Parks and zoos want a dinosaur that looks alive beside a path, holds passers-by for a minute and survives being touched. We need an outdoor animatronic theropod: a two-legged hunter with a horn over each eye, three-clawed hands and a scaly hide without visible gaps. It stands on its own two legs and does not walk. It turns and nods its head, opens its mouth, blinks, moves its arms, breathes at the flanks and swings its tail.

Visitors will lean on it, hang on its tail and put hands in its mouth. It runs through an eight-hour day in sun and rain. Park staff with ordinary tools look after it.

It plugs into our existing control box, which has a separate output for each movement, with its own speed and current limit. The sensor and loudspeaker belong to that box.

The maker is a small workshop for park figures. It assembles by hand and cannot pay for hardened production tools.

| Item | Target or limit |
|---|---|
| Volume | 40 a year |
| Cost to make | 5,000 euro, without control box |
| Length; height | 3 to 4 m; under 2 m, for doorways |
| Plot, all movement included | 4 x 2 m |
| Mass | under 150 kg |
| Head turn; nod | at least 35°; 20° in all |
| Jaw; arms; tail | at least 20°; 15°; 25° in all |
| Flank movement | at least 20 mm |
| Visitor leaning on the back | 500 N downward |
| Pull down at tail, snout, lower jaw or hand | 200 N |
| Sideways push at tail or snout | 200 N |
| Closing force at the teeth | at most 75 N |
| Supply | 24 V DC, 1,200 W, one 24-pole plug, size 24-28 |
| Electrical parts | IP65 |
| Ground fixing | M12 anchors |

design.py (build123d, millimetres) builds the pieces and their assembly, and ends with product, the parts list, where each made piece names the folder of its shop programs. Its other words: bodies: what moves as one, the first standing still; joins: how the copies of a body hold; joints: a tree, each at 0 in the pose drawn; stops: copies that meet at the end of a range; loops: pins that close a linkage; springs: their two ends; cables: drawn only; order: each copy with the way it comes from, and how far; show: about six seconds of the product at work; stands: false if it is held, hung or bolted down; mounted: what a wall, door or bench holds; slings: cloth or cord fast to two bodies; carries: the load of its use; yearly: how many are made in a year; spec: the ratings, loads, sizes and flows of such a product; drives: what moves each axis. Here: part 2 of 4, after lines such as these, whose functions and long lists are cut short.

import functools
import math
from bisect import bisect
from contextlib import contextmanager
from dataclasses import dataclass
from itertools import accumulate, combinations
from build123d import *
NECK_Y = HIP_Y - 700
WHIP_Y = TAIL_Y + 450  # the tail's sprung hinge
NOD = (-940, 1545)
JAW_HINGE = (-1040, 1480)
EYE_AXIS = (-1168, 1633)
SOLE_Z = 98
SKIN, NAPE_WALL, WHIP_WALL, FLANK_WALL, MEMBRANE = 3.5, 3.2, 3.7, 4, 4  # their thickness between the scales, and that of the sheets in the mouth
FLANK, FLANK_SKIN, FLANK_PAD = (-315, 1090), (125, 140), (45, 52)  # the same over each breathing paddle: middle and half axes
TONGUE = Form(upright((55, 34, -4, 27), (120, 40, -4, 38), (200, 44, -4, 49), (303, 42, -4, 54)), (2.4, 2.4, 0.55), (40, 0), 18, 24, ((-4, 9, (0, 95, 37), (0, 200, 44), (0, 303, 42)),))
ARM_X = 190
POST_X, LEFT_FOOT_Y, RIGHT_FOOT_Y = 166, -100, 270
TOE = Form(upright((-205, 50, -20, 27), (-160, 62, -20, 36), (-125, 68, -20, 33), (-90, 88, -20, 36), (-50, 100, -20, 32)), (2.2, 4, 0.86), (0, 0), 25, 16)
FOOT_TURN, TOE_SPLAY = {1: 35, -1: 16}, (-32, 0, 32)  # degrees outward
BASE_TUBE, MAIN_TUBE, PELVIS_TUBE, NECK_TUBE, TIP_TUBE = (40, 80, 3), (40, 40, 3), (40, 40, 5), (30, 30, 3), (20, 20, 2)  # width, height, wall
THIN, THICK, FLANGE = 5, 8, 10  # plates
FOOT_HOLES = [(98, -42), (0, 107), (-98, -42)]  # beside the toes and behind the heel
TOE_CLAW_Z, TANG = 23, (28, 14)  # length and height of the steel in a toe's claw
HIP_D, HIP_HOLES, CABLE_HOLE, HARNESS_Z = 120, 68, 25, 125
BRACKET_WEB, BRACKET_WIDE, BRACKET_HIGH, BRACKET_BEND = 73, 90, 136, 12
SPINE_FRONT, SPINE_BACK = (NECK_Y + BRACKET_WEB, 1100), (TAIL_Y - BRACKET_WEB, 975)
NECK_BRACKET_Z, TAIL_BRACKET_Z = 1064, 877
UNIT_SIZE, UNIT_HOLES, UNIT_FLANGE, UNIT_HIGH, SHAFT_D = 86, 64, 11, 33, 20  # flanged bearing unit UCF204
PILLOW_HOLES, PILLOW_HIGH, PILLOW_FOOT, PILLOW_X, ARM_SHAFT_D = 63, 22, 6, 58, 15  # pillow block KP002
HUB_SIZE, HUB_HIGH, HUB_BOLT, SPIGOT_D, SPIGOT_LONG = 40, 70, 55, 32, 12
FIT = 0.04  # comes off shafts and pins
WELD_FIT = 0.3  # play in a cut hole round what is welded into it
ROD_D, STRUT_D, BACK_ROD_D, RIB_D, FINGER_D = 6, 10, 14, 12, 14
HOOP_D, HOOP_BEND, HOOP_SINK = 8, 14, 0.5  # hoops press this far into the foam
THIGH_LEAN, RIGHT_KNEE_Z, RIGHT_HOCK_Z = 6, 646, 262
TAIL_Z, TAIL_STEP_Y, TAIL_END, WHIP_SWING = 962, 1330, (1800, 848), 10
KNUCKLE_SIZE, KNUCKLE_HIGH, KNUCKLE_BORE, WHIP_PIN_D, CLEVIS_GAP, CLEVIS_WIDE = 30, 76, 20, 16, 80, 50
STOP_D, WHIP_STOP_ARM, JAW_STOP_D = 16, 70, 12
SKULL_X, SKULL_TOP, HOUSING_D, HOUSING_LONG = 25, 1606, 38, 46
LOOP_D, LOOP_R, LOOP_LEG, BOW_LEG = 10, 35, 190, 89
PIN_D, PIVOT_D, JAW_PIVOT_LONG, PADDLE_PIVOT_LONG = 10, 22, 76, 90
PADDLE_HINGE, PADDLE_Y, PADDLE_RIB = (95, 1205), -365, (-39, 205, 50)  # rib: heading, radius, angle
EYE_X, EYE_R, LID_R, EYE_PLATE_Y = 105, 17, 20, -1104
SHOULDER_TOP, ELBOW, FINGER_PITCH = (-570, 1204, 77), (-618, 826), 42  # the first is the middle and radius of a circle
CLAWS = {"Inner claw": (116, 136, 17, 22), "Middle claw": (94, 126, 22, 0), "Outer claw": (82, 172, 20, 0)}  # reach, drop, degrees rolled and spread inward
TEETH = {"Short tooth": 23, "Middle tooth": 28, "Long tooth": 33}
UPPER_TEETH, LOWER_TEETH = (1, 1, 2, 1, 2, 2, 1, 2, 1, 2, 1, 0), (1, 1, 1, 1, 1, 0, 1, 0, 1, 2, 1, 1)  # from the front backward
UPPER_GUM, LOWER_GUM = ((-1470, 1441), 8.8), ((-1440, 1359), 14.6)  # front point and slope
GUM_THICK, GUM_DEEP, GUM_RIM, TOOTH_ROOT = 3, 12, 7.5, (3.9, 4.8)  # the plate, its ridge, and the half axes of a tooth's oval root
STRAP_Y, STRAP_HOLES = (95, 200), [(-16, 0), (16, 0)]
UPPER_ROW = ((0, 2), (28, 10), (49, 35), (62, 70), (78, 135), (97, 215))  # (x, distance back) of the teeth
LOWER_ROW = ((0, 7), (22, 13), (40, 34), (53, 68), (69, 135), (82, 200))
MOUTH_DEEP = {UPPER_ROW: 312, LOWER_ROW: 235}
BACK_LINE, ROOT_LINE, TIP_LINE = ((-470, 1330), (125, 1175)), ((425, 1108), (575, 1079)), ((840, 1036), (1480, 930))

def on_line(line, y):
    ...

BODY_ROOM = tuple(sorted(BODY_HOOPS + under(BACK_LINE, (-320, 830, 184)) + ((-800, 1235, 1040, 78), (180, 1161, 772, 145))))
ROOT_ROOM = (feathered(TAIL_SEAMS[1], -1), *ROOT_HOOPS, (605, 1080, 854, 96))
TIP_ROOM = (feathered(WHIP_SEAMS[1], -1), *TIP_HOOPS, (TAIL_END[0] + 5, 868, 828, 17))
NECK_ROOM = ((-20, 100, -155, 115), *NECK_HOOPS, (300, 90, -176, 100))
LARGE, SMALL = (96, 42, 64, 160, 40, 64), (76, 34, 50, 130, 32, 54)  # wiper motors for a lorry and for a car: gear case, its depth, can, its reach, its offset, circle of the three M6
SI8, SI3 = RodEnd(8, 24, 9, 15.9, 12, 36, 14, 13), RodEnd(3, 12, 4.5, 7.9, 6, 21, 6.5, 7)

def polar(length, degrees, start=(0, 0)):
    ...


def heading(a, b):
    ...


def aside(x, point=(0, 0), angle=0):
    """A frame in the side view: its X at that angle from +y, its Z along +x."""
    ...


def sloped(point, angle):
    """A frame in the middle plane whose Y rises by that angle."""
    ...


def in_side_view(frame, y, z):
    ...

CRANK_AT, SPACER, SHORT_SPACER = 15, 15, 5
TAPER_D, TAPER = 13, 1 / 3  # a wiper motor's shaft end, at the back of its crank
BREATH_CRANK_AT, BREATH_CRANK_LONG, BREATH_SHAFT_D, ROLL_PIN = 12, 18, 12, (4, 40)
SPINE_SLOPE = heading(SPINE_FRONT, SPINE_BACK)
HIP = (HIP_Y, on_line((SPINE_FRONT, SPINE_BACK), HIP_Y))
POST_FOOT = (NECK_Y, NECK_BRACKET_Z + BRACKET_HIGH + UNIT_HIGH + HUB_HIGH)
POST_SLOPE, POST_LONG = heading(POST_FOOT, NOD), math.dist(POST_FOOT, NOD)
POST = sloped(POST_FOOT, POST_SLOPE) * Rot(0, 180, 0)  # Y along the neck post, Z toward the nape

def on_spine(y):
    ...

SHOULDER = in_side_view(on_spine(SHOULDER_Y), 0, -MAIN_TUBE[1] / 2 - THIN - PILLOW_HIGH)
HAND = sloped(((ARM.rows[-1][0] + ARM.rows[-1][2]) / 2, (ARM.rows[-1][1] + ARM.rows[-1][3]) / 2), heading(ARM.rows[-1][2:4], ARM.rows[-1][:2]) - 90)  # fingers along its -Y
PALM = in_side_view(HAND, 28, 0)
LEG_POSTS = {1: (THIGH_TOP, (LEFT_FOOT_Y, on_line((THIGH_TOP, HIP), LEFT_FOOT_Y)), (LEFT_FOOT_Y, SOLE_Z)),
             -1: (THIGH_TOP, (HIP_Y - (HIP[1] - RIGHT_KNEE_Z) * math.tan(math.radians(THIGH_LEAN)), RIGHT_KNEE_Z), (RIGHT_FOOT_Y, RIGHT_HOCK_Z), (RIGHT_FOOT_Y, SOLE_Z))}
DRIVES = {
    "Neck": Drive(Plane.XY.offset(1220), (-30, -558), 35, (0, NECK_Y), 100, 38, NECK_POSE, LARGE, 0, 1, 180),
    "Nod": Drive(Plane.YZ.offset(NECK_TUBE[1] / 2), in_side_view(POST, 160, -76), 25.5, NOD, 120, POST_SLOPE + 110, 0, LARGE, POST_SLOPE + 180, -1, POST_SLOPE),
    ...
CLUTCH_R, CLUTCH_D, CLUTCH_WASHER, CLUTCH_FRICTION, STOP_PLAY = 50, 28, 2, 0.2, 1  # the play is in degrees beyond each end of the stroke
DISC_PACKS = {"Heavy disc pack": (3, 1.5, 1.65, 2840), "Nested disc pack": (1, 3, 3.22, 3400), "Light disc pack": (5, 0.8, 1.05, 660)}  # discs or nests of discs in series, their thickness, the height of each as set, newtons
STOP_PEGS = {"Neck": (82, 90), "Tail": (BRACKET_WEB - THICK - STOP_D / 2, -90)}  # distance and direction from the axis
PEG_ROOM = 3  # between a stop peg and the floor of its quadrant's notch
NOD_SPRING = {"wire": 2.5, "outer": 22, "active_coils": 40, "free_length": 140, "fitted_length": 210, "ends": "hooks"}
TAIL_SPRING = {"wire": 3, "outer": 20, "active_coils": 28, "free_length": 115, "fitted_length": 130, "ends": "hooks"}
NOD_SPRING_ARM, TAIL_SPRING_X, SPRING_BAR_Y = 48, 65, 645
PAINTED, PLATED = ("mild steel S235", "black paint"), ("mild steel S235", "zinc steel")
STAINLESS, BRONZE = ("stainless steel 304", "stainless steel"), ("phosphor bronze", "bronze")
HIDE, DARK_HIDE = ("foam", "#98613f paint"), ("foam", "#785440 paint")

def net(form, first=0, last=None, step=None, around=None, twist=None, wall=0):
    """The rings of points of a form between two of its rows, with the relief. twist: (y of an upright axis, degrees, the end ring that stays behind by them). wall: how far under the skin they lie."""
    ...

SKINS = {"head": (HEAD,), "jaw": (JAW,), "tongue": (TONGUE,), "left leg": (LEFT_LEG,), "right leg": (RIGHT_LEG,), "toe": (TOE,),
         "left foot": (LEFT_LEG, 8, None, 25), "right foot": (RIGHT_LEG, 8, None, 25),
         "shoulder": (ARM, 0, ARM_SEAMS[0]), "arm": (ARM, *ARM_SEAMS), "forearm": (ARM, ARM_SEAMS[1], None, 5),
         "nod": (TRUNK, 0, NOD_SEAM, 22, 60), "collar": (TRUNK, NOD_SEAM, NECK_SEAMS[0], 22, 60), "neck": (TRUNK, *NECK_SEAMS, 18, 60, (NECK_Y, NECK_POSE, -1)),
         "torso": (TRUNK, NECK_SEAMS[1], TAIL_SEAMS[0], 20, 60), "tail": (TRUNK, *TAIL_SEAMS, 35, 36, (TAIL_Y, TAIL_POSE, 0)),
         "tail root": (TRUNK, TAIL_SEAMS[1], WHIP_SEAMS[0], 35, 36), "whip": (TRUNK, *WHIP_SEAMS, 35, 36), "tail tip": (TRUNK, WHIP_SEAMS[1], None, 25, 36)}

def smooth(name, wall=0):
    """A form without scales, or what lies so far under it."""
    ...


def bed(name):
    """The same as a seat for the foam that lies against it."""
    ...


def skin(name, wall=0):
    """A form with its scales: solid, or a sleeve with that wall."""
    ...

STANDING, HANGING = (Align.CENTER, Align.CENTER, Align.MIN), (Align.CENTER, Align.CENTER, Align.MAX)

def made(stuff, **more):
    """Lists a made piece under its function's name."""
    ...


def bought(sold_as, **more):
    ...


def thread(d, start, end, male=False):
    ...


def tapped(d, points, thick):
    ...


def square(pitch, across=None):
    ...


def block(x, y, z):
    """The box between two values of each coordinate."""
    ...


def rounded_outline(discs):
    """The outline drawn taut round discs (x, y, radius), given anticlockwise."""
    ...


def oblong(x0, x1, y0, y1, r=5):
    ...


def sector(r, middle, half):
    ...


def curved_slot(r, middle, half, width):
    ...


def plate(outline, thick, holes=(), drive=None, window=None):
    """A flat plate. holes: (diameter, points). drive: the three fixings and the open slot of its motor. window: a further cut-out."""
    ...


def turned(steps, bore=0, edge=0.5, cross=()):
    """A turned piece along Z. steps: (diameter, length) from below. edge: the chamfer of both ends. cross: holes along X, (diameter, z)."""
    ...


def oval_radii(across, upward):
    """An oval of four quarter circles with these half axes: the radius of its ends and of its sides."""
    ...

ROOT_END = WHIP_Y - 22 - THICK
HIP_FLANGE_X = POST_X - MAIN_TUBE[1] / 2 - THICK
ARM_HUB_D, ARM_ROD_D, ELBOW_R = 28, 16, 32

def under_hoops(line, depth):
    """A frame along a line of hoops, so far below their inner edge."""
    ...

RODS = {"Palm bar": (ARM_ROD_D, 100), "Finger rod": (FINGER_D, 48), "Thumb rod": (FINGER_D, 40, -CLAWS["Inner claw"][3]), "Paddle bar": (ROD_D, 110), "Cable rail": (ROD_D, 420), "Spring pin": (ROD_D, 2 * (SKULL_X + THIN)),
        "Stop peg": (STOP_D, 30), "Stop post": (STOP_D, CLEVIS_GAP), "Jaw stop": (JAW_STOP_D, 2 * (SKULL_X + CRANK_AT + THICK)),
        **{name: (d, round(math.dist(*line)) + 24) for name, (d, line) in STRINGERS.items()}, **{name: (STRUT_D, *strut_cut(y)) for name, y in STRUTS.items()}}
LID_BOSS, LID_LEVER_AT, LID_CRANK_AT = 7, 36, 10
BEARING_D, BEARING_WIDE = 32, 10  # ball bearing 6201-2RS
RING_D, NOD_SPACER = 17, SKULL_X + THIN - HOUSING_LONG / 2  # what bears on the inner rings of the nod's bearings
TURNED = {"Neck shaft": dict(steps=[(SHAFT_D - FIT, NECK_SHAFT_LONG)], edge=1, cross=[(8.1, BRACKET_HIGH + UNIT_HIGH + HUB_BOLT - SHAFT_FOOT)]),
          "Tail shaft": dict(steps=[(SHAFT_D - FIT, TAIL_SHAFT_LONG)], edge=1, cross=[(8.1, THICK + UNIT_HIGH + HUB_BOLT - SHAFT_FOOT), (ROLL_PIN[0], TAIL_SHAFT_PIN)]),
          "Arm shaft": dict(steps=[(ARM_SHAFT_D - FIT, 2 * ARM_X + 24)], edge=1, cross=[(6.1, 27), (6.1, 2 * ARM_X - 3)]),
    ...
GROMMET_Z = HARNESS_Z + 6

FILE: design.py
@made(PAINTED)
def make_hub():
    """Its lever turns on the spigot."""
    with BuildPart() as part:
        Cylinder((SPIGOT_D - 0.3) / 2, SPIGOT_LONG, align=STANDING)
        chamfer(part.edges().sort_by(Axis.Z)[0], 0.5)
        with Locations((0, 0, HUB_HIGH)):
            Box(HUB_SIZE, HUB_SIZE, HUB_HIGH - SPIGOT_LONG, align=HANGING)
        Hole(SHAFT_D / 2)
        chamfer(part.edges(Select.LAST).filter_by(GeomType.CIRCLE), 0.5)
        with Locations(Pos(0, 0, HUB_BOLT) * Rot(0, 90, 0)):
            Hole(8.1 / 2)
    return part.part


@made(PAINTED)
def make_tail_knuckle():
    with BuildPart() as part:
        Box(KNUCKLE_SIZE, KNUCKLE_SIZE, KNUCKLE_HIGH, align=STANDING)
        Hole(KNUCKLE_BORE / 2)
        chamfer(part.edges().filter_by(GeomType.CIRCLE), 0.5)
    return part.part


def spring(sizes):
    with BuildPart() as part:
        Cylinder(sizes["outer"] / 2, sizes["fitted_length"], align=STANDING)
        Hole(sizes["outer"] / 2 - sizes["wire"])
    return part.part


@made(STAINLESS)
def make_nod_spring():
    return spring(NOD_SPRING)


@made(STAINLESS)
def make_tail_spring():
    return spring(TAIL_SPRING)


# ---- Plates ----
BRACKET_HOLES = [(26, [(0, 0)]), (11, square(UNIT_HOLES))]


@made(PAINTED)
def make_bearing_bracket():
    """A channel for two flanged units; their axis is Z, its web lies toward +X."""
    with BuildPart() as part:
        with BuildSketch(Plane.XZ):
            with Locations((0, BRACKET_HIGH / 2)):
                RectangleRounded(2 * BRACKET_WEB, BRACKET_HIGH, BRACKET_BEND + THICK)
                RectangleRounded(2 * (BRACKET_WEB - THICK), BRACKET_HIGH - 2 * THICK, BRACKET_BEND, mode=Mode.SUBTRACT)
        extrude(amount=BRACKET_WIDE / 2, both=True)
        split(bisect_by=Plane.YZ.offset(-BRACKET_WIDE / 2))
        for d, points in BRACKET_HOLES:
            with Locations(*points):
                Hole(d / 2)
    return part.part


@made(PAINTED)
def make_anchor_tab():
    return plate(oblong(0, 70, -35, 35), THICK, [(14, [(42, 0)])])  # for an M12 ground anchor


def foot_outline():
    return rounded_outline([(*point, 13) for point in FOOT_HOLES])


@made(PAINTED, threads=tapped(10, FOOT_HOLES, FLANGE))
def make_foot_plate():
    return plate(foot_outline(), FLANGE, [(10, [*FOOT_HOLES, (0, 0)])])


@made(PAINTED)
def make_sole_flange():
    """It has a finger under each toe; the hole in its middle drops over the foot plate's dowel."""
    fingers = [Rot(0, 0, angle) * rounded_outline([(0, -30, 24), (0, TOE.rows[0][0] + 11, 10)]) for angle in TOE_SPLAY]
    return plate(foot_outline() + fingers, THICK, [(11, [*FOOT_HOLES, (0, 0)])])


@made(PAINTED)
def make_claw_tang():
    """It stands on a finger of the sole flange, and reaches along -X into the claw."""
    top = TOE_CLAW_Z + TANG[1] / 2
    return plate(oblong(3, 33, 0, top, 2) + oblong(-TANG[0], 20, top - TANG[1], top, 2), THIN)


@made(PAINTED)
def make_hip_flange():
    return plate(Face(Wire.make_circle(HIP_D / 2)), THICK, [(11, square(HIP_HOLES))])


@made(PAINTED, threads=tapped(10, square(HIP_HOLES), FLANGE))
def make_pelvis_flange():
    return plate(Face(Wire.make_circle(HIP_D / 2)), FLANGE, [(10, square(HIP_HOLES)), (16, [(0, 0)])])


SOCKET_FRONT, SOCKET_BACK, SOCKET_HOLES, BOX_HOLES = 18, 62, square(34.9), [(-30, -68), (30, 68)]


@made(PAINTED, threads=tapped(3, SOCKET_HOLES, THIN))
def make_socket_plate():
    """Its cut-out is for MIL-DTL-5015, shell 24. The harness passes the slot, so the socket stays wired to the figure."""
    return plate(oblong(-32, 32, BASE_TUBE[1] - HARNESS_Z, 28, 3), THIN, [(3, SOCKET_HOLES), (36, [(0, 0)])], window=oblong(-8, 8, 0, 40))


@made(PAINTED, threads=tapped(4, BOX_HOLES, THIN))
def make_box_shelf():
    return plate(rounded_outline([(*BOX_HOLES[0], 8), (30, -50, 8), (*BOX_HOLES[1], 8), (-30, 50, 8)]), THIN, [(4, BOX_HOLES)])


@made(PAINTED)
def make_shoulder_plate():
    return plate(oblong(-72, 72, -44, 44), THIN, [(6.6, square(2 * PILLOW_X, PILLOW_HOLES))])


@made(PAINTED)
def make_neck_motor_stay():
    return plate(oblong(-40, 40, 0, 99, 2), THIN)


def beside_spine(y, side, r):
    """A disc that touches the spine from above (1) or from below."""
    return y, on_line((SPINE_FRONT, SPINE_BACK), y) + side * (MAIN_TUBE[0] / 2 + r) / math.cos(math.radians(SPINE_SLOPE)), r


@made(PAINTED)
def make_chest_gusset():
    y, z = SPINE_FRONT[0] + THIN + 2, DRIVES["Neck"].face.origin.Z - 2
    return plate(rounded_outline([beside_spine(y, 1, 2), beside_spine(y + 80, 1, 2), (y + 50, z, 2), (y, z, 2)]), THIN)


@made(PAINTED)
def make_tail_gusset():
    y, z = SPINE_BACK[0] - 2, DRIVES["Tail"].face.origin.Z + THIN + 2
    return plate(rounded_outline([(y, z, 2), beside_spine(y, -1, 2), beside_spine(y - 80, -1, 2), (y - 40, z, 2)]), THIN)


@made(PAINTED)
def make_neck_motor_plate():
    drive, y = DRIVES["Neck"], SPINE_FRONT[0] + 3
    return plate(rounded_outline([(-42, y, 3), (42, y, 3), (*drive.motor, 48)]), THIN, drive=drive)


@made(PAINTED)
def make_tail_motor_plate():
    drive, y = DRIVES["Tail"], SPINE_BACK[0] - 3
    return plate(rounded_outline([(42, y, 3), (-42, y, 3), (*drive.motor, 46)]), THIN, drive=drive)


@made(PAINTED)
def make_arm_motor_plate():
    drive = DRIVES["Arm"]
    return plate(rounded_outline([*((*in_side_view(on_spine(-415), y, 0), 6) for y in (32, -32)), (*drive.motor, 39)]), THIN, drive=drive)


PADDLE_PINS = [(side * PADDLE_HINGE[0], PADDLE_HINGE[1]) for side in (1, -1)]
PADDLE_BACK_Y = PADDLE_Y + THIN + PADDLE_PIVOT_LONG + 4


def saddle(y, drive=None):
    """A plate that straddles the spine and carries the pins of both paddles."""
    seat = on_line((SPINE_FRONT, SPINE_BACK), y) + MAIN_TUBE[0] / 2 / math.cos(math.radians(SPINE_SLOPE))
    outline = rounded_outline([(-36, seat - 16, 5), (36, seat - 16, 5), *((*p, 15) for p in PADDLE_PINS)])
    if not drive:  # the rear one also props the back stringer
        ridge = [in_side_view(under_hoops(BACK_LINE, BACK_ROD_D), along, 0) for along in (0, 100)]
        z, r = on_line(ridge, y + THIN), (BACK_ROD_D + WELD_FIT) / 2
        outline += rounded_outline([(0, PADDLE_HINGE[1], 20), (9, z, 3), (-9, z, 3)]) - Pos(0, z + r) * Face(Wire.make_circle(r))
    notch = oblong(-20.15, 20.15, seat - 40, seat, 1)
    return plate(outline, THIN, [(PIN_D, PADDLE_PINS), (36, [(-45, 1186), (0, 1186), (45, 1186)]), *([] if drive else [(60, [(0, 1115)])])], drive, notch)


@made(PAINTED)
def make_breath_motor_plate():
    return saddle(PADDLE_Y, DRIVES["Breath"])


@made(PAINTED)
def make_paddle_saddle():
    return saddle(PADDLE_BACK_Y)


@made(PAINTED)
def make_neck_gusset():
    y, z = POST_FOOT
    return plate(rounded_outline([(y - 18, z + 2, 2), (y + 18, z + 2, 2), (*in_side_view(POST, 35, 0), 10)]), THIN)


@made(PAINTED)
def make_yoke_plate():
    return plate(rounded_outline([(*NOD, 27), (*in_side_view(POST, 245, 0), 10)]), THIN, [(HOUSING_D + WELD_FIT, [NOD])])


@made(PAINTED)
def make_nod_motor_plate():
    drive = DRIVES["Nod"]
    return plate(rounded_outline([(*NOD, 27), (*drive.motor, 44), (*in_side_view(POST, 120, 0), 10)]), THIN, [(HOUSING_D + WELD_FIT, [NOD])], drive)


ROOF, FLOOR = sloped(*UPPER_GUM), sloped(*LOWER_GUM)  # of the mouth
SKULL_LOOP, JAW_LOOP = (270, 18), (275, -22)  # where the loops' legs end, from the gums
NOD_SPRING_PIN = in_side_view(POST, POST_LONG, NOD_SPRING_ARM)
JAW_ENDS = {way: DRIVES["Jaw"].middle + way * (DRIVES["Jaw"].half_swing + STOP_PLAY) for way in (-1, 1)}
JAW_STOPS = [polar((CLUTCH_D + JAW_STOP_D) / 2, angle + 90 * way, polar(CLUTCH_R - 2, angle, JAW_HINGE)) for way, angle in JAW_ENDS.items()]
JAW_EAR = polar(CLUTCH_R, DRIVES["Jaw"].middle + DRIVES["Jaw"].pose, JAW_HINGE)


@made(PAINTED)
def make_skull_plate():
    discs = [(*NOD_SPRING_PIN, 11), (EYE_PLATE_Y + 24, SKULL_TOP - 6, 6), (-1192, SKULL_TOP - 12, 12), (*in_side_view(ROOF, SKULL_LOOP[0] - 45, SKULL_LOOP[1] + 2), 6), (*JAW_HINGE, 18), (*NOD, 22)]
    clear = rounded_outline([(-1290, 1430, 8), (-1090, 1430, 8), (*in_side_view(ROOF, 385, 6), 8), (*in_side_view(ROOF, 185, 6), 8)])
    welded = [(PIVOT_D + WELD_FIT, [JAW_HINGE]), (ROD_D + WELD_FIT, [NOD_SPRING_PIN]), (JAW_STOP_D + WELD_FIT, JAW_STOPS)]
    return plate(rounded_outline(discs), THIN, [(RING_D, [NOD]), *welded, (50, [(-1076, 1566)]), (44, [(-1010, 1562)])], DRIVES["Jaw"], clear)


def jaw_cheek(clutch):
    """Its ear stands between the jaw's two stops."""
    discs = [(*JAW_HINGE, 16), (*in_side_view(FLOOR, JAW_LOOP[0] - 35, JAW_LOOP[1] + 2), 7), (*in_side_view(FLOOR, 375, JAW_LOOP[1] + 5), 10)]
    outline = rounded_outline(discs) + rounded_outline([(*JAW_HINGE, CLUTCH_D / 2), (*JAW_EAR, CLUTCH_D / 2)])
    return plate(outline, THICK, [(PIN_D, [JAW_HINGE]), *([(10, [JAW_EAR])] if clutch else [])])


@made(PAINTED)
def make_gum_strap():
    return plate(oblong(LOOP_D / 2 - LOOP_R, LOOP_R - LOOP_D / 2, -8, 8, 1), THIN, [(5.3, STRAP_HOLES)])


@made(PAINTED, threads=tapped(10, [JAW_EAR], THICK))
def make_left_jaw_cheek():
    return jaw_cheek(True)


@made(PAINTED)
def make_right_jaw_cheek():
    return jaw_cheek(False)


LID_MOTOR_HOLES, LID_PLUG = [(x, y) for x in (-9, 24) for y in (-9, 9)], (-27, 0, -11)


@made(PAINTED)
def make_eye_plate():
    low = SKULL_TOP - EYE_AXIS[1] + 3
    outline = rounded_outline([(-EYE_X, 0, 7), (-34, low, 3), (34, low, 3), (EYE_X, 0, 7), (24, 12, 5), (-24, 12, 5)])
    return plate(outline, THIN, [(4.5, [(-EYE_X, 0), (EYE_X, 0)]), (3.4, LID_MOTOR_HOLES), (9, [(0, 0)])])


WHIP_STOPS = [polar((NECK_TUBE[0] + STOP_D) / 2, 90 + way * (WHIP_SWING + 90), polar(WHIP_STOP_ARM, 90 + way * WHIP_SWING)) for way in (-1, 1)]


@made(PAINTED)
def make_clevis_plate():
    """It reaches past the pin to the two posts that stop the tail's tube."""
    front = [(side * (CLEVIS_WIDE / 2 - 2), ROOT_END - WHIP_Y + 2, 2) for side in (-1, 1)]
    return plate(rounded_outline([*front, *((*point, 11) for point in WHIP_STOPS)]), THIN, [(WHIP_PIN_D, [(0, 0)]), (36, [(0, 44)])])


@made(PAINTED)
def make_clevis_back():
    return plate(oblong(-CLEVIS_WIDE / 2, CLEVIS_WIDE / 2, -CLEVIS_GAP / 2, CLEVIS_GAP / 2, 2), THICK)


@made(PAINTED)
def make_tail_step_plate():
    return plate(oblong(*(-NECK_TUBE[0] / 2 + 0.3, NECK_TUBE[0] / 2 - 0.3) * 2, 3), THIN)


@made(PAINTED)
def make_spring_bar():
    return plate(oblong(-TAIL_SPRING_X - 10, TAIL_SPRING_X + 10, -8, 8, 3), THIN, [(6, [(-TAIL_SPRING_X, 0), (TAIL_SPRING_X, 0)])])


@made(PAINTED)
def make_spring_lug():
    return plate(oblong(-24, 0, NECK_TUBE[0] / 2, NOD_SPRING_ARM + 14, 2), THIN, [(6, [(-8, NOD_SPRING_ARM)])])


def lever(name, boss, hole):
    """A lever along X, tapped for its rod's bolt."""
    tip = (DRIVES[name].lever, 0)
    return plate(rounded_outline([(0, 0, boss), (*tip, 12)]), THICK, [(8, [tip]), (hole, [(0, 0)])])


def lever_thread(name):
    return tapped(8, [(DRIVES[name].lever, 0)], THICK)


def clutch_point(name):
    return polar(CLUTCH_R, -DRIVES[name].middle)


def loose_lever(name):
    """The same on a hub's spigot, with a lobe for the clutch's screw."""
    tip, lobe = (DRIVES[name].lever, 0, 13), (*clutch_point(name), CLUTCH_D / 2)
    outline = rounded_outline([(0, 0, 26), *sorted((tip, lobe), key=lambda disc: disc[1])])
    return plate(outline, THICK, [(8, [tip[:2]]), (10, [lobe[:2]]), (SPIGOT_D, [(0, 0)])])


def clutch_slot(name):
    """It lets the lever make its whole stroke while the joint lies on either stop."""
    return curved_slot(CLUTCH_R, 0, 2 * (DRIVES[name].half_swing + STOP_PLAY), 11)


def quadrant(name):
    """The clutch's plate on a square hub. The floor of the notch in its rim runs clear of the stop peg, and its ends meet it."""
    (r, way), half = STOP_PEGS[name], DRIVES[name].half_swing + STOP_PLAY
    outline = sector(CLUTCH_R + CLUTCH_D / 2, 0, 2 * half + 20) + sector(r + 5, way, half + 26) + Face(Wire.make_circle(37))
    notch = curved_slot(r, way, half - math.degrees(PEG_ROOM / r), STOP_D + 2 * PEG_ROOM)
    return plate(outline - clutch_slot(name) - notch, THICK, window=Face.make_rect(HUB_SIZE + WELD_FIT, HUB_SIZE + WELD_FIT))


@made(PAINTED)
def make_neck_quadrant():
    return quadrant("Neck")


@made(PAINTED)
def make_tail_quadrant():
    return quadrant("Tail")


@made(PLATED, threads=lever_thread("Neck") + tapped(10, [clutch_point("Neck")], THICK))
def make_neck_lever():
    return loose_lever("Neck")


@made(PLATED, threads=lever_thread("Tail") + tapped(10, [clutch_point("Tail")], THICK))
def make_tail_lever():
    return loose_lever("Tail")


@made(PLATED, threads=lever_thread("Jaw"))
def make_jaw_lever():
    tip, half = (DRIVES["Jaw"].lever, 0), 2 * (DRIVES["Jaw"].half_swing + STOP_PLAY)
    outline = rounded_outline([(0, 0, 14), (*polar(CLUTCH_R, -half), CLUTCH_D / 2), (*tip, 12), (*polar(CLUTCH_R, half), CLUTCH_D / 2)])
    return plate(outline, THICK, [(8, [tip]), (PIN_D, [(0, 0)])], window=clutch_slot("Jaw"))


@made(PAINTED, threads=lever_thread("Nod"))
def make_nod_lever():
    return lever("Nod", 16, 12.3)


@made(PAINTED, threads=lever_thread("Arm"))
def make_arm_lever():
    return lever("Arm", 16, ARM_SHAFT_D + WELD_FIT)


@made(PAINTED, threads=lever_thread("Breath"))
def make_paddle_lever():
    return lever("Breath", 19, PIVOT_D + WELD_FIT)


def crank(name):
    """A crank along X. Its nut draws it onto the knurled taper of the motor's shaft, which bites into the bore."""
    tip = (DRIVES[name].crank, 0)
    blank = plate(rounded_outline([(0, 0, 16), (*tip, 13 if DRIVES[name].size is LARGE else 11)]), THICK, [(8, [tip])])
    with BuildPart() as part:
        add(blank)
        Cone(TAPER_D / 2, (TAPER_D - TAPER * THICK) / 2, THICK, align=STANDING, mode=Mode.SUBTRACT)
    return part.part


def crank_thread(name):
    return tapped(8, [(DRIVES[name].crank, 0)], THICK)


@made(PLATED, threads=crank_thread("Neck"))
def make_neck_crank():
    return crank("Neck")


@made(PLATED, threads=crank_thread("Nod"))
def make_nod_crank():
    return crank("Nod")


@made(PLATED, threads=crank_thread("Jaw"))
def make_jaw_crank():
    return crank("Jaw")


@made(PLATED, threads=crank_thread("Arm"))
def make_arm_crank():
    return crank("Arm")


@made(PLATED, threads=crank_thread("Tail"))
def make_tail_crank():
    return crank("Tail")


@made(PLATED, threads=tapped(8, [(DRIVES["Breath"].crank, 0)], BREATH_CRANK_LONG))
def make_breath_crank():
    """Too short for a nut beside its pin: a long hub, pinned across its shaft."""
    blank = turned(**TURNED["Breath crank"])
    with BuildPart() as part:
        add(blank)
        with Locations((DRIVES["Breath"].crank, 0)):
            Hole(4)
        with Locations(Pos(0, 0, BREATH_CRANK_LONG / 2) * Rot(90, 0, 0)):
            Hole(ROLL_PIN[0] / 2)
    return part.part


@made(PLATED, threads=[*tapped(3, [(DRIVES["Eyelid"].crank, 0)], THIN), thread(3, (-8, 0, THIN / 2), (-2.5, 0, THIN / 2))])
def make_eyelid_crank():
    """A set screw bears on the shaft's flat."""
    tip = (DRIVES["Eyelid"].crank, 0)
    blank = plate(oblong(-8, tip[0] + 4.2, -8, 8, 3), THIN, [(6, [(0, 0)]), (3, [tip])])
    with BuildPart() as part:
        add(blank)
        with Locations(Pos(0, 0, THIN / 2) * Rot(0, -90, 0)):
            Cylinder(1.5, 8, align=STANDING, mode=Mode.SUBTRACT)
    return part.part


# ---- Teeth, claws, eyelids and the lining of the mouth ----
def horn(reach, drop, radii, narrow):
    """A curved, tapering spike that starts along Z and bends toward -Y."""
    with BuildPart() as part:
        with BuildLine(Plane.YZ) as spine:
            Bezier((0, 0), (0, 0.55 * reach), (-0.4 * drop, reach * (0.75 + 0.3 * drop / reach)), (-drop, reach))
        for k, radius in enumerate(radii):
            along = k / (len(radii) - 1)
            with BuildSketch(Plane(spine.line @ along, (1, 0, 0), spine.line % along)):
                Ellipse(radius * narrow, radius)
        loft()
    return part.part


def tooth(length):
    crown = horn(length, length / 8, (5.6, 5.7, 4.9, 3.6, 1.5), 0.82)
    with BuildPart() as part:
        add(crown)
        with BuildSketch():
            Ellipse(*TOOTH_ROOT)
        extrude(amount=0.5 - GUM_DEEP)
    return part.part


def hand_claw(reach, drop, *_):
    finger = horn(reach, drop, (18.5, 22, 22.5, 21.5, 19, 13.5, 3.5), 0.88)
    with BuildPart() as part:
        add(finger)
        Cylinder(FINGER_D / 2 + 0.2, 30, align=STANDING, mode=Mode.SUBTRACT)
    return part.part


@made(("resin", "#e6d5a8 plastic"))
def make_short_tooth():
    return tooth(TEETH["Short tooth"])


@made(("resin", "#e6d5a8 plastic"))
def make_middle_tooth():
    return tooth(TEETH["Middle tooth"])


@made(("resin", "#e6d5a8 plastic"))
def make_long_tooth():
    return tooth(TEETH["Long tooth"])


@made(("PA12", "#6f625c plastic"))
def make_inner_claw():
    return hand_claw(*CLAWS["Inner claw"])


@made(("PA12", "#6f625c plastic"))
def make_middle_claw():
    return hand_claw(*CLAWS["Middle claw"])


@made(("PA12", "#6f625c plastic"))
def make_outer_claw():
    return hand_claw(*CLAWS["Outer claw"])


@made(("resin", "#6f625c plastic"))
def make_toe_claw():
    claw = horn(78, 20, (21, 20, 16, 10, 2), 0.85)
    with BuildPart() as part:
        add(claw)
        Box(THIN + 0.4, TANG[1] + 0.4, TANG[0] + 1, align=STANDING, mode=Mode.SUBTRACT)
    return part.part


LID_EYE_AT = EYE_PLATE_Y - EYE_AXIS[0]


def eyelid(side):
    """A quarter shell round the eye, with its hub on the stalk (-Z) and its lever; the left lever points up and the right one down."""
    drive = DRIVES["Eyelid"]
    pin = polar(side * drive.lever, drive.middle + side * drive.pose)
    arm = rounded_outline([(0, 0, LID_BOSS), (*pin, 4)])
    shell = curved_slot((LID_R + EYE_R + 0.6) / 2, -25, 75, LID_R - EYE_R - 0.6)  # its round end is the lid's front edge, which fingers can reach
    with BuildPart() as part:
        with BuildSketch(Plane.XZ.rotated((0, 0, 32 if side > 0 else 63))):
            add(shell)
            with Locations((3, LID_R)):
                Rectangle(50, 50, align=(Align.MIN, Align.MAX), mode=Mode.INTERSECT)
        revolve(axis=Axis.Z, revolution_arc=85)
        with BuildSketch(Plane.XZ):  # a cup all round ties the shell to the hub
            Circle(LID_R)
            Circle(EYE_R + 0.6, mode=Mode.SUBTRACT)
            with Locations((3, -14)):
                Rectangle(50, 50, align=(Align.MIN, Align.MAX), mode=Mode.INTERSECT)
        revolve(axis=Axis.Z)
        with BuildSketch(Plane.XY.offset(LID_LEVER_AT - LID_EYE_AT)):
            add(arm)
        extrude(amount=THIN)
        with Locations((0, 0, LID_LEVER_AT - LID_EYE_AT)):
            Cylinder(LID_BOSS - 0.5, LID_EYE_AT - LID_LEVER_AT - EYE_R - 0.2, align=STANDING)
        Cylinder(2.2, 40, align=HANGING, mode=Mode.SUBTRACT)
        with Locations((*pin, LID_LEVER_AT - LID_EYE_AT)):
            Cylinder(1.65, THIN, align=STANDING, mode=Mode.SUBTRACT)
    return part.part


@made(("PA12", "#4a3a36 plastic"))
def make_left_eyelid():
    return eyelid(1)


@made(("PA12", "#4a3a36 plastic"))
def make_right_eyelid():
    return eyelid(-1)


@functools.cache
def tooth_line(row):
    return Edge.make_spline([Vector(-x, y) for x, y in row[:0:-1]] + [Vector(x, y) for x, y in row])


def tooth_places(row, sizes):
    """Each tooth's piece and point, evenly along the row."""
    names = [list(TEETH)[k] for k in sizes[::-1] + sizes]
    return [(name, tuple(tooth_line(row) @ (k / (len(names) - 1)))[:2]) for k, name in enumerate(names)]


def gum_outline(row, rim=GUM_RIM, deep=None):
    line, deep = tooth_line(row), deep or MOUTH_DEEP[row]
    edge = [line @ (k / 20) + (line % (k / 20)).cross(Vector(0, 0, rim)) for k in range(21)]
    with BuildSketch() as outline:
        with BuildLine():
            for k in range(0, 20, 2):
                ThreePointArc(*edge[k:k + 3])
            Polyline(edge[-1], (edge[-1].X + 2, deep), (edge[0].X - 2, deep), edge[0])
        make_face()
    return outline.sketch


def gum(row, sizes, loop, vaulted):
    """A hard plate with a socket for each tooth in its ridge. Z points away from the mouth: two ribs there are screwed to the straps of a steel loop, and a stud stands on its nose."""
    outline, within, high = gum_outline(row), gum_outline(row, -GUM_RIM), abs(loop[1]) - THIN / 2
    with BuildPart() as part:
        extrude(outline, GUM_DEEP, dir=(0, 0, 1))
        extrude(Pos(0, 0, -GUM_THICK if vaulted else GUM_THICK) * within, GUM_DEEP, dir=(0, 0, 1), mode=Mode.SUBTRACT)
        with BuildSketch():
            with Locations(*(point for _, point in tooth_places(row, sizes))):
                Ellipse(*(r + 0.15 for r in TOOTH_ROOT))
        extrude(amount=GUM_DEEP, mode=Mode.SUBTRACT)
        with Locations((0, loop[0] - LOOP_LEG - LOOP_R)):
            Cylinder(6, abs(loop[1]) - LOOP_D / 2, align=STANDING)
        with Locations(*((0, y, high) for y in STRAP_Y)):
            Box(46, 12, high, align=HANGING)
            with Locations(*STRAP_HOLES):
                Hole(1.9, 13)
    return part.part


@made(("PA12", "#6b2024 plastic"))
def make_palate():
    return gum(UPPER_ROW, UPPER_TEETH, SKULL_LOOP, vaulted=True)


@made(("PA12", "#9a4640 plastic"))
def make_mouth_floor():
    return gum(LOWER_ROW, LOWER_TEETH, JAW_LOOP, vaulted=False)

WEB_X, WEB_FRONT, WEB_SPLAY = 118, -1178, 8
GULLET_Y, GULLET_HALF, GULLET_HIGH = TONGUE.rows[-1][0], 120, 66


@made(("foam", "#b9555a paint"))
def make_mouth_web():
    """The web in a corner of the mouth; X runs backward, Y is the height. It is glued to head and jaw, and stretches between them."""
    return plate(rounded_outline([(3, 1431, 3), (112, 1459, 3), (112, 1512, 3), (3, 1484, 3)]), MEMBRANE, window=rounded_outline([(-20, 1459, 24), (26, 1468, 5)]))


@made(("foam", "#3c1216 paint"))
def make_gullet():
    """It stretches from head to jaw behind the tongue, and shuts the mouth off from the neck."""
    return plate(oblong(-GULLET_HALF, GULLET_HALF, 0, GULLET_HIGH, 2), MEMBRANE, window=oblong(-51, 51, -20, 22))


WEB_AT = Pos(WEB_X + MEMBRANE / 2, WEB_FRONT, 0) * Rot(0, 0, -WEB_SPLAY) * aside(-MEMBRANE / 2)


# ---- The flesh ----
# Each function gives a piece's sculpted solid, and what is taken out of it from behind.
FAR = 2500
MIDDLE = {side: block((0, -side * FAR), (-FAR, FAR), (0, FAR)) for side in (1, -1)}


def room(rows, at=Location()):
    sections = []
    for y, top, bottom, half in rows:
        end, side = oval_radii(half, (top - bottom) / 2)
        x, z, middle = end / math.sqrt(2), side / math.sqrt(2), (top + bottom) / 2
        points = [(x, y, middle - z), (half, y, middle), (x, y, middle + z), (0, y, top), (-x, y, middle + z), (-half, y, middle), (-x, y, middle - z), (0, y, bottom), (x, y, middle - z)]
        sections.append(Wire([Edge.make_three_point_arc(*points[k:k + 3]) for k in (0, 2, 4, 6)]))
    return at * Solid.make_loft(sections, ruled=True)


def prism(outline, at, depth):
    return at * Solid.extrude(outline.face(), (0, 0, depth))


def groove(path, half, x0, x1):
    """The rooms along a path in the side view."""
    return [prism(rounded_outline([(*a, half + k / 10), (*b, half + k / 10)]), aside(x0), x1 - x0) for k, (a, b) in enumerate(zip(path, path[1:]))]


def disc(r):
    return Face(Wire.make_circle(r))


def over_flank(half_axes):
    return prism(Face(Wire([Edge.make_ellipse(*half_axes)])), aside(100, FLANK), 200)


HATCH, BELLY_DRAIN, TAIL_DRAIN = ((-80, 80), (-455, -165), (650, 950)), ((-1, 5), (0, 40), (600, 760)), ((-1, 3), (TAIL_END[0] - 12, TAIL_END[0]), (780, 840))
LEVER_ROOM = (142, 1215, 83)  # round the sweep of the neck's lever and rod end: radius, z of its floor, height


def torso():
    hip = [prism(disc(HIP_D / 2 + 2), aside(100, HIP), 200), *groove((HIP, polar(300, 270 - THIGH_LEAN, HIP)), 22, HIP_FLANGE_X + 6, 301), *groove((HIP, polar(92, 90, HIP)), 34, 99, POST_X + 10)]
    return skin("torso"), [MIDDLE[1], room(BODY_ROOM), *hip, block(*HATCH), block(*BELLY_DRAIN), over_flank(FLANK_SKIN),
                           prism(disc(30), aside(100, SHOULDER), 200), block((-1, 52), (NECK_Y - 52, NECK_Y + 40), (NECK_BRACKET_Z - 12, 1150)),
                           prism(disc(LEVER_ROOM[0]), Pos(0, NECK_Y, LEVER_ROOM[1]), LEVER_ROOM[2])]


def belly_flap():
    return skin("torso") & block(*HATCH), [room(BODY_ROOM)]


@functools.cache
def flank(wall):
    """The torso's scales round the flank, or their likeness so far under them, closed to the right."""
    near = [face for face in skin("torso").faces() if (middle := face.center()).X > 100 and math.dist((middle.Y, middle.Z), FLANK) < max(FLANK_SKIN) + 25]
    facets, normals = [[tuple(vertex) for vertex in face.vertices()] for face in near], {}
    for points, normal in zip(facets, (face.normal_at() for face in near)):
        normals.update({point: normals.get(point, Vector()) + normal for point in points})
    facets = [[tuple(Vector(point) - normals[point].normalized() * wall) for point in points] for points in facets]
    sides = [set(pair) for points in facets for pair in combinations(points, 2)]
    facets += [[*side, (-FAR, *FLANK)] for side in sides if sides.count(side) == 1]
    return Solid(Shell([Face(Wire.make_polygon(points)) for points in facets]))


def flank_skin():
    return flank(0) & over_flank(FLANK_SKIN), [flank(FLANK_WALL)]


def flank_pad():
    """It lies on the paddle's ribs."""
    start, radius, _ = PADDLE_RIB
    middle = polar(radius, start - 90, polar(PIVOT_D / 2, start, PADDLE_HINGE))
    return flank(FLANK_WALL) & over_flank(FLANK_PAD), [prism(disc(radius + RIB_D / 2 - HOOP_SINK), Plane.XZ.offset(200).location * Pos(*middle) * Rot(0, 0, 180), 250)]


def other_half(name, side):
    """All that lies beyond the middle of a twisted form."""
    sections, middles = [], []
    for points in net(*SKINS[name], wall=0):
        top, left, bottom, right = points[::len(points) // 4]
        up, away = (top - bottom) / 2, (right - left) * side
        sections.append(Wire.make_polygon([top + up, bottom - up, bottom - up + away, top + up + away]))
        middles.append((top + bottom) / 2)
    onward = (middles[-1] - middles[0]) * 2
    return Solid.make_loft([Pos(-onward) * sections[0], *sections, Pos(onward) * sections[-1]], ruled=True)


def stretch_skin(name, side=1, wall=SKIN):
    return skin(name, wall), [MIDDLE[side] if name == "whip" else other_half(name, side)]


NOD_LAP, NOD_SPLIT = ((-1025, 1760), (-1005, 1560), (-1060, 1525), (-1060, 1475), (-1025, 1420), (-1160, 1290)), ((-1100, 1500), (-975, 1500), (-700, 1350))


def nod_skin(way, wall=SKIN):
    """Nape (1) or throat. It laps under the edge of head and jaw; the two meet at the corner of the mouth."""
    front, other = [*NOD_LAP, (-1300, 1290), (-1300, 1760)], [*NOD_SPLIT, (-700, 1500 - 400 * way), (-1200, 1500 - 400 * way)]
    return skin("nod", wall), [MIDDLE[1], *(prism(Face(Wire.make_polygon(corners)), aside(-250), 500) for corners in (front, other))]


def neck():
    return skin("collar"), [MIDDLE[1], room(NECK_ROOM, POST)]


def tail_root():
    return skin("tail root"), [MIDDLE[1], room(ROOT_ROOM)]


def tail_tip():
    return skin("tail tip"), [MIDDLE[1], room(TIP_ROOM), block(*TAIL_DRAIN)]


HEAD_ROOM = ((-1438, 1520, 36), (-1390, 1556, 44), (-1335, 1592, 54), (-1260, 1630, 74), (-1200, 1655, 90), (-1050, 1664, 94))  # y, top, half width


def head():
    floor = in_side_view(ROOF, 0, 5), in_side_view(ROOF, 100, 5)
    sections = [Plane.XZ.offset(-y) * rounded_outline([(4 - half, on_line(floor, y) + 4, 4), (half - 4, on_line(floor, y) + 4, 4), (half - 32, top - 32, 32), (32 - half, top - 32, 32)]).wire()
                for y, top, half in HEAD_ROOM]
    y, z = EYE_AXIS
    return skin("head"), [MIDDLE[1], bed("nod"), Solid.make_loft(sections, ruled=True), prism(gum_outline(UPPER_ROW), ROOF * Pos(0, 0, GUM_DEEP), -40),
                          Pos(EYE_X, y, z) * Rot(0, 90, 0) * Solid.make_sphere(LID_R + 1), prism(oblong(y - 23, y + 72, z - 23, z + 23, 22), aside(40), EYE_X - 43),
                          prism(oblong(y + 16, y + 70, z - 22, z + 22, 8), aside(41), EYE_X - 26), WEB_AT * block((-1, 116), (1400, 1513), (-28, MEMBRANE)) & prism(oblong(-200, 200, 200, 500), ROOF * Pos(0, 0, 10), -60),
                          FLOOR * block((-1, GULLET_HALF), (GULLET_Y - 6, GULLET_Y + 60), (0, GULLET_HIGH))]


def jaw():
    well = rounded_outline([(0, JAW_LOOP[0] - LOOP_LEG, LOOP_R + 7), (56, 480, 6), (-56, 480, 6)])
    slot = WEB_AT * block((-1, 116), (1424, 1520), (-96, MEMBRANE + 0.5)) - FLOOR * block((-200, 200), (0, 500), (-200, 0))
    heads = [FLOOR * block((-1, 24), (y - 7, y + 7), (-31, 0)) for y in STRAP_Y]
    return skin("jaw"), [MIDDLE[1], bed("nod"), prism(gum_outline(LOWER_ROW), FLOOR * Pos(0, 0, -GUM_DEEP), 150), FLOOR * block((-1, 88), (MOUTH_DEEP[LOWER_ROW] - 5, 330), (0, 100)),
                         prism(well, FLOOR * Pos(0, 0, JAW_LOOP[1] - LOOP_D / 2 + HOOP_SINK), 200), slot, *heads]


def tongue():
    return smooth("tongue"), [block((-100, 100), (0, 400), (-50, 0))]


def knuckle(side, k):
    """The frame on the seat of a hand's k-th claw from the inside, and how far behind it the finger's rod meets the palm bar."""
    spread = list(CLAWS.values())[k][3]
    ahead, back = polar(1, spread)
    at = HAND * Pos(side * (ARM_X + (k - 1) * FINGER_PITCH), 20 * back, 0) * Rot(0, 0, -side * spread) * Rot(90, 0, 0)
    return at, 20 * (1 - back) / ahead


def shoulder():
    """It is fast to the torso; the arm's hub and rod swing in its pocket. Its top edge is blunted so that the mould fills"""
    pocket = rounded_outline([(*SHOULDER, 30), (*polar(130, heading(SHOULDER, ELBOW), SHOULDER), 38)])
    within = prism(rounded_outline([SHOULDER_TOP, (*SHOULDER, 180)]), aside(0), 300)
    return skin("shoulder") & within, [bed("torso"), prism(pocket, aside(100), ARM_X - 84)]


def arm_skin(wall=SKIN):
    return skin("arm", wall), [bed("torso")]


def arm(side):
    wide = RODS["Palm bar"][1]
    fingers = [knuckle(1, k)[0] * Pos(0, 0, -knuckle(1, k)[1] - ARM_ROD_D / 2) * Solid.make_cylinder(FINGER_D / 2, 32) for k in (1, 1 + side)]
    rooms = [*groove((SHOULDER, polar(6, 135, ELBOW), PALM), 13, ARM_X - side * 90, ARM_X + side * ARM_ROD_D / 2), prism(disc(ARM_ROD_D / 2), aside(ARM_X - wide / 2, PALM), wide)]
    sculpted = skin("forearm") if side > 0 else skin("forearm") - knuckle(1, 0)[0] * block((-60, 60), (-60, 60), (0, 60))
    return sculpted, [Pos(ARM_X, 0, 0) * MIDDLE[side], *rooms, *fingers]


def leg(which, side):
    """The outer (side 1) or inner half of the left (which 1) or right leg. It parts where it is widest, and lies snug on the torso."""
    name, depth = "left leg" if which > 0 else "right leg", (POST_X - side * 70, POST_X + side * MAIN_TUBE[1] / 2)
    line = [(row[5], row[1]) for row in SKINS[name][0].rows]
    corners = [(-side * 600, 1500), (line[0][0], 1500), *line, (line[-1][0], 0), (-side * 600, 0)]
    beyond = Solid.extrude(Face(Wire.make_polygon([(x, -1100, z) for x, z in corners])), (0, 1700, 0))
    rooms = groove([*LEG_POSTS[which][:-1], (LEG_POSTS[which][-1][0], SOLE_Z - 20)], MAIN_TUBE[0] / 2 + 3, *depth)
    if which < 0:
        rooms += groove(((RIGHT_FOOT_Y, GROMMET_Z), (RIGHT_FOOT_Y + 100, HARNESS_Z - 4)), 11, depth[0] - side, POST_X + side * 7)
    return (skin(name), [beyond, bed("torso"), *rooms]) if side > 0 else (skin(name) - bed("torso"), [beyond, *rooms])


def toes(which):
    places = [Pos(POST_X, LEG_POSTS[which][-1][0], SOLE_Z) * Rot(0, 0, FOOT_TURN[which] + angle) for angle in TOE_SPLAY]
    first, *others = (at * smooth("toe") for at in places)
    tangs = [at * Pos(0, TOE.rows[0][0], 0) * block((-3, 3), (-5, 34), (-30, TOE_CLAW_Z + TANG[1] / 2)) for at in places]
    return first.fuse(*others), [block((-FAR, FAR), (-FAR, FAR), (0, SOLE_Z + 0.02)), Pos(0, 0, -1) * bed("left foot" if which > 0 else "right foot"), *tangs]


def flesh(sculpted, hidden):
    with BuildPart() as part:
        add(sculpted - hidden[0], clean=False)
        add(hidden[1:], mode=Mode.SUBTRACT)
    return max(part.solids(), key=lambda solid: solid.volume)


def other_side(piece):
    with BuildPart() as part:
        add(piece.mirror(Plane.YZ), clean=False)
    return part.part


@made(HIDE)
def make_left_torso_foam():
    return flesh(*torso())


@made(HIDE)
def make_right_torso_foam():
    return other_side(make_left_torso_foam())


@made(HIDE)
def make_belly_flap():
    return flesh(*belly_flap())


@made(HIDE)
def make_left_neck_foam():
    return flesh(*neck())


@made(HIDE)
def make_right_neck_foam():
    return other_side(make_left_neck_foam())


@made(DARK_HIDE)
def make_left_head_foam():
    return flesh(*head())


@made(DARK_HIDE)
def make_right_head_foam():
    return other_side(make_left_head_foam())


@made(HIDE)
def make_left_jaw_foam():
    return flesh(*jaw())


@made(HIDE)
def make_right_jaw_foam():
    return other_side(make_left_jaw_foam())


@made(("foam", "#b8303f paint"))
def make_tongue():
    return flesh(*tongue())


@made(HIDE)
def make_left_tail_root_foam():
    return flesh(*tail_root())


@made(HIDE)
def make_right_tail_root_foam():
    return other_side(make_left_tail_root_foam())


@made(HIDE)
def make_left_tail_tip_foam():
    return flesh(*tail_tip())


@made(HIDE)
def make_right_tail_tip_foam():
    return other_side(make_left_tail_tip_foam())


@made(HIDE)
def make_left_outer_arm_foam():
    return flesh(*arm(1))


@made(HIDE)
def make_left_inner_arm_foam():
    return flesh(*arm(-1))


@made(HIDE)
def make_right_outer_arm_foam():
    return other_side(make_left_outer_arm_foam())


@made(HIDE)
def make_right_inner_arm_foam():
    return other_side(make_left_inner_arm_foam())


@made(HIDE)
def make_left_outer_leg_foam():
    return flesh(*leg(1, 1))


@made(HIDE)
def make_left_inner_leg_foam():
    return flesh(*leg(1, -1))


@made(HIDE)
def make_right_outer_leg_foam():
    return other_side(flesh(*leg(-1, 1)))


@made(HIDE)
def make_right_inner_leg_foam():
    return other_side(flesh(*leg(-1, -1)))


@made(HIDE)
def make_left_toes():
    return flesh(*toes(1))


@made(HIDE)
def make_right_toes():
    return other_side(flesh(*toes(-1)))


@made(HIDE)
def make_left_shoulder_foam():
    return flesh(*shoulder())


@made(HIDE)
def make_right_shoulder_foam():
    return other_side(make_left_shoulder_foam())


@made(HIDE)
def make_left_flank_pad():
    return flesh(*flank_pad())


@made(HIDE)
def make_right_flank_pad():
    return other_side(make_left_flank_pad())


@made(HIDE)
def make_left_flank_skin():
    return flesh(*flank_skin())


@made(HIDE)
def make_right_flank_skin():
    return other_side(make_left_flank_skin())


@made(HIDE)
def make_left_nape_skin():
    return flesh(*nod_skin(1, NAPE_WALL))


@made(HIDE)
def make_right_nape_skin():
    return other_side(make_left_nape_skin())


@made(HIDE)
def make_left_throat_skin():
    return flesh(*nod_skin(-1))


@made(HIDE)
def make_right_throat_skin():
    return other_side(make_left_throat_skin())


@made(HIDE)
def make_left_neck_skin():
    return flesh(*stretch_skin("neck"))


@made(HIDE)
def make_right_neck_skin():
    return flesh(*stretch_skin("neck", -1))


@made(HIDE)
def make_left_tail_skin():
    return flesh(*stretch_skin("tail"))


@made(HIDE)
def make_right_tail_skin():
    return flesh(*stretch_skin("tail", -1))


@made(HIDE)
def make_left_whip_skin():
    return flesh(*stretch_skin("whip", wall=WHIP_WALL))


@made(HIDE)
def make_right_whip_skin():
    return other_side(make_left_whip_skin())


@made(HIDE)
def make_left_arm_skin():
    return flesh(*arm_skin())


@made(HIDE)
def make_right_arm_skin():
    return other_side(make_left_arm_skin())


# ---- Bought pieces ----
HEADS = {3: 5.5, 4: 7, 6: 10, 8: 13, 10: 16, 12: 18}  # a cap screw's head, and a nut across its flats
LOCK_NUTS, THIN_NUTS = {3: 4, 6: 7, 8: 9.2, 10: 11.4, 12: 14.4}, {3: 1.5, 8: 4}


def make_cap_screw(d, length):
    with BuildPart() as part:
        Cylinder(d / 2, length, align=HANGING)
        Cylinder(HEADS[d] / 2, d, align=STANDING)
        with BuildSketch(Plane.XY.offset(d)):
            RegularPolygon(0.4 * d, 6, major_radius=False)
        extrude(amount=-0.55 * d, mode=Mode.SUBTRACT)
    return part.part


def make_stud(d, length):
    with BuildPart() as part:
        Cylinder(d / 2, length, align=HANGING)
    return part.part


def make_nut(d, high):
    with BuildPart() as part:
        with BuildSketch():
            RegularPolygon(HEADS[d] / 2, 6, major_radius=False)
            Circle(d / 2, mode=Mode.SUBTRACT)
        extrude(amount=high)
    return part.part


def sleeve(outside, bore, length):
    return turned([(outside, length)], bore, 0)


@bought("ISO7089 M10")
def make_washer():
    return sleeve(20, 10.5, 2)


@bought("ISO7089 M8")
def make_crank_washer():
    return sleeve(16, 8.4, 1.6)


@bought("ISO7089 M16")
def make_tail_washer():
    return sleeve(30, 17, 3)


@bought("ISO2338 10x30", finish="stainless steel")
def make_dowel():
    return turned([(10, 30)], edge=1)


@bought("slotted pin ISO 8752 4 x 40, stainless", material="stainless steel 304", finish="stainless steel", grams=2.5)
def make_roll_pin():
    return turned([ROLL_PIN], 2.4, 0.3)


@bought("TAPPING 4.8x16", finish="stainless steel")
def make_gum_screw():
    with BuildPart() as part:
        Cylinder(4.55, 4, align=STANDING)
        fillet(part.edges().sort_by(Axis.Z)[-1], 2)
        Cylinder(2.4, 12, align=HANGING)
        with Locations((0, 0, -12)):
            Cone(0.5, 2.4, 4, align=HANGING)
    return part.part


def disc_pack(count, thick, high, _):
    """Discs face to face, as they are set; the lowest stands on its rim."""
    with BuildPart() as part:
        with BuildSketch(Plane.XZ):
            for k in range(count):
                low, top = (CLUTCH_D / 2, 5.1)[::1 - 2 * (k % 2)]
                land = math.copysign(0.5, top - low)
                corners = [(low, 0), (low + land, 0), (top, high - thick), (top, high), (top - land, high), (low, thick)]
                with Locations((0, k * high)):
                    Polygon(*corners[::1 if land > 0 else -1], align=None)
        revolve(axis=Axis.Z)
    return part.part


@bought("three disc springs DIN 2093 28 x 10.2 x 1.5 in series, free height 6.6", material="steel C45", finish="zinc steel", grams=19)
def make_heavy_disc_pack():
    return disc_pack(*DISC_PACKS["Heavy disc pack"])


@bought("three disc springs DIN 2093 28 x 10.2 x 1 nested in parallel, free height 3.9", material="steel C45", finish="zinc steel", grams=13)
def make_nested_disc_pack():
    return disc_pack(*DISC_PACKS["Nested disc pack"])


@bought("five disc springs DIN 2093 28 x 10.2 x 0.8 in series, free height 8.75", material="steel C45", finish="zinc steel", grams=17)
def make_light_disc_pack():
    return disc_pack(*DISC_PACKS["Light disc pack"])


JAW_LEVER_AT = CRANK_AT + THICK + CLUTCH_WASHER
PINS = {"Jaw pin": (PIN_D, 115, 2 * (SKULL_X + THICK) + CRANK_AT + JAW_LEVER_AT), "Paddle pin": (PIN_D, 115, PADDLE_BACK_Y + THIN - PADDLE_Y),
        "Tail pin": (WHIP_PIN_D, 100, CLEVIS_GAP + 2 * THIN)}  # diameter, length, grip
PIN_ENDS = {PIN_D: ((18, 4), 2, 3.2), WHIP_PIN_D: ((25, 4.5), 3, 4)}  # head, washer's thickness, split pin
SPLIT_PIN_HALF = 0.7
CLEVIS_PIN = dict(material="stainless steel 304", finish="stainless steel")


def clevis_pin(d, length, grip):
    head, washer, hole = PIN_ENDS[d]
    return turned([head, (d - 1.5 * FIT, length)], cross=[(hole, head[1] + grip + washer + SPLIT_PIN_HALF)])


@bought("clevis pin DIN 1444 B 10 x 115 x 109", **CLEVIS_PIN, grams=77)
def make_jaw_pin():
    return clevis_pin(*PINS["Jaw pin"])


@bought("clevis pin DIN 1444 B 10 x 115 x 107", **CLEVIS_PIN, grams=77)
def make_paddle_pin():
    return clevis_pin(*PINS["Paddle pin"])


@bought("clevis pin DIN 1444 B 16 x 100 x 94", **CLEVIS_PIN, grams=174)
def make_tail_pin():
    return clevis_pin(*PINS["Tail pin"])


def split_pin(d):
    """For a pin of that diameter. Its legs are bent open after fitting and do not spring"""
    leg = PIN_ENDS[d][2] / 2 - 0.3
    eye = 2 * leg + 0.4
    with BuildPart() as part:
        with BuildSketch():
            Rectangle(d + 2, 2 * leg)
            with Locations((d / 2 + eye + 0.05, 0)):
                Circle(eye)
                Circle(eye - leg, mode=Mode.SUBTRACT)
            with Locations((-(d + leg) / 2 - 0.1, 0)):  # the legs, spread
                Rectangle(leg, 16)
            Rectangle(d + 2 * eye, 0.2, mode=Mode.SUBTRACT)
        extrude(amount=SPLIT_PIN_HALF, both=True)
    return part.part


@bought("split pin ISO 1234 3.2 x 20, stainless", **CLEVIS_PIN, grams=1, flexible=True)
def make_split_pin():
    return split_pin(PIN_D)


@bought("split pin ISO 1234 4 x 25, stainless", **CLEVIS_PIN, grams=1.4, flexible=True)
def make_tail_split_pin():
    return split_pin(WHIP_PIN_D)


@bought("glass reptile eye, 34 mm ball, drilled for a stalk", material="glass", finish="#b9a035 plastic", grams=50)
def make_eye():
    with BuildPart() as part:
        Sphere(EYE_R)
        with Locations((0, 0, -6)):
            Cylinder(2.05, EYE_R, align=HANGING, mode=Mode.SUBTRACT)
    return part.part


@bought("BEARING 6201")
def make_bearing_outer_ring():
    return sleeve(BEARING_D, 18.5, BEARING_WIDE)


@bought("BEARING 6201")
def make_bearing_inner_ring():
    return sleeve(18.4, 12, BEARING_WIDE)


@bought("flanged ball bearing unit UCF204, sealed", material="cast iron", finish="#2f5d8a paint", grams=500)
def make_flanged_unit():
    foot = plate(oblong(*(-UNIT_SIZE / 2, UNIT_SIZE / 2) * 2, 11), UNIT_FLANGE, [(12, square(UNIT_HOLES))])
    with BuildPart() as part:
        add(foot)
        Cylinder(31, 25, align=STANDING)
        fillet(part.edges().sort_by(Axis.Z)[-1], 4)
        Hole(15.05)
    return part.part


def inner_ring(outside, bore, low, high, screw, z):
    with BuildPart() as part:
        with Locations((0, 0, low)):
            Cylinder(outside / 2, high - low, align=STANDING)
        Hole(bore / 2)
        with Locations(Pos(0, 0, z) * Rot(0, 90, 0)):
            Cylinder(screw / 2, outside, align=STANDING, mode=Mode.SUBTRACT)
    return part.part


@bought("flanged ball bearing unit UCF204, sealed", material="bearing steel 100Cr6", finish="steel", grams=100, threads=[thread(6, (15, 0, 29), (10, 0, 29))])
def make_flanged_unit_ring():
    return inner_ring(30, SHAFT_D, 2, UNIT_HIGH, 6, 29)


@bought("pillow block ball bearing KP002, sealed", material="zinc", finish="zinc", grams=80)
def make_pillow_block():
    """Its axis is Z, its foot lies toward +Y."""
    with BuildPart() as part:
        Cylinder(21, 16)
        with Locations((0, PILLOW_HIGH - PILLOW_FOOT / 2, 0)):
            Box(80, PILLOW_FOOT, 16)
        Hole(11.55)
        with Locations(*(Pos(x * PILLOW_HOLES / 2, 0, 0) * Rot(90, 0, 0) for x in (-1, 1))):
            Hole(3.5)
    return part.part


@bought("pillow block ball bearing KP002, sealed", material="bearing steel 100Cr6", finish="steel", grams=30, threads=[thread(4, (11.5, 0, 11), (7.5, 0, 11))])
def make_pillow_block_ring():
    return inner_ring(23, ARM_SHAFT_D, -6, 14, 4, 11)


def rod_end(end):
    """The eye about Z, the shank along X."""
    with BuildPart() as part:
        Cylinder(end.eye / 2, end.wide)
        with Locations(Pos(end.long, 0, 0) * Rot(0, 90, 0)):
            Cylinder(end.shank / 2, end.long - 0.42 * end.eye, align=HANGING)
            Cylinder(end.d / 2, end.screwed + 4, align=HANGING, mode=Mode.SUBTRACT)
        Sphere(end.ball / 2 + 0.04, mode=Mode.SUBTRACT)
    return part.part


def rod_end_ball(end):
    with BuildPart() as part:
        Sphere(end.ball / 2)
        Box(end.ball, end.ball, end.ball_wide, mode=Mode.INTERSECT)
        Hole(end.d / 2 + 0.02)
    return part.part


def rod_end_thread(end):
    return [thread(end.d, (end.long, 0, 0), (end.long - end.screwed - 4, 0, 0))]


@bought("rod end bearing SI8, M8 female", material="steel C45", finish="zinc steel", grams=34, threads=rod_end_thread(SI8))
def make_rod_end():
    return rod_end(SI8)


@bought("rod end bearing SI8, M8 female", material="bearing steel 100Cr6", finish="chrome", grams=10)
def make_rod_end_ball():
    return rod_end_ball(SI8)


@bought("rod end bearing SI3, M3 female", material="steel C45", finish="zinc steel", grams=5, threads=rod_end_thread(SI3))
def make_small_rod_end():
    return rod_end(SI3)


@bought("rod end bearing SI3, M3 female", material="bearing steel 100Cr6", finish="chrome", grams=1.5)
def make_small_rod_end_ball():
    return rod_end_ball(SI3)
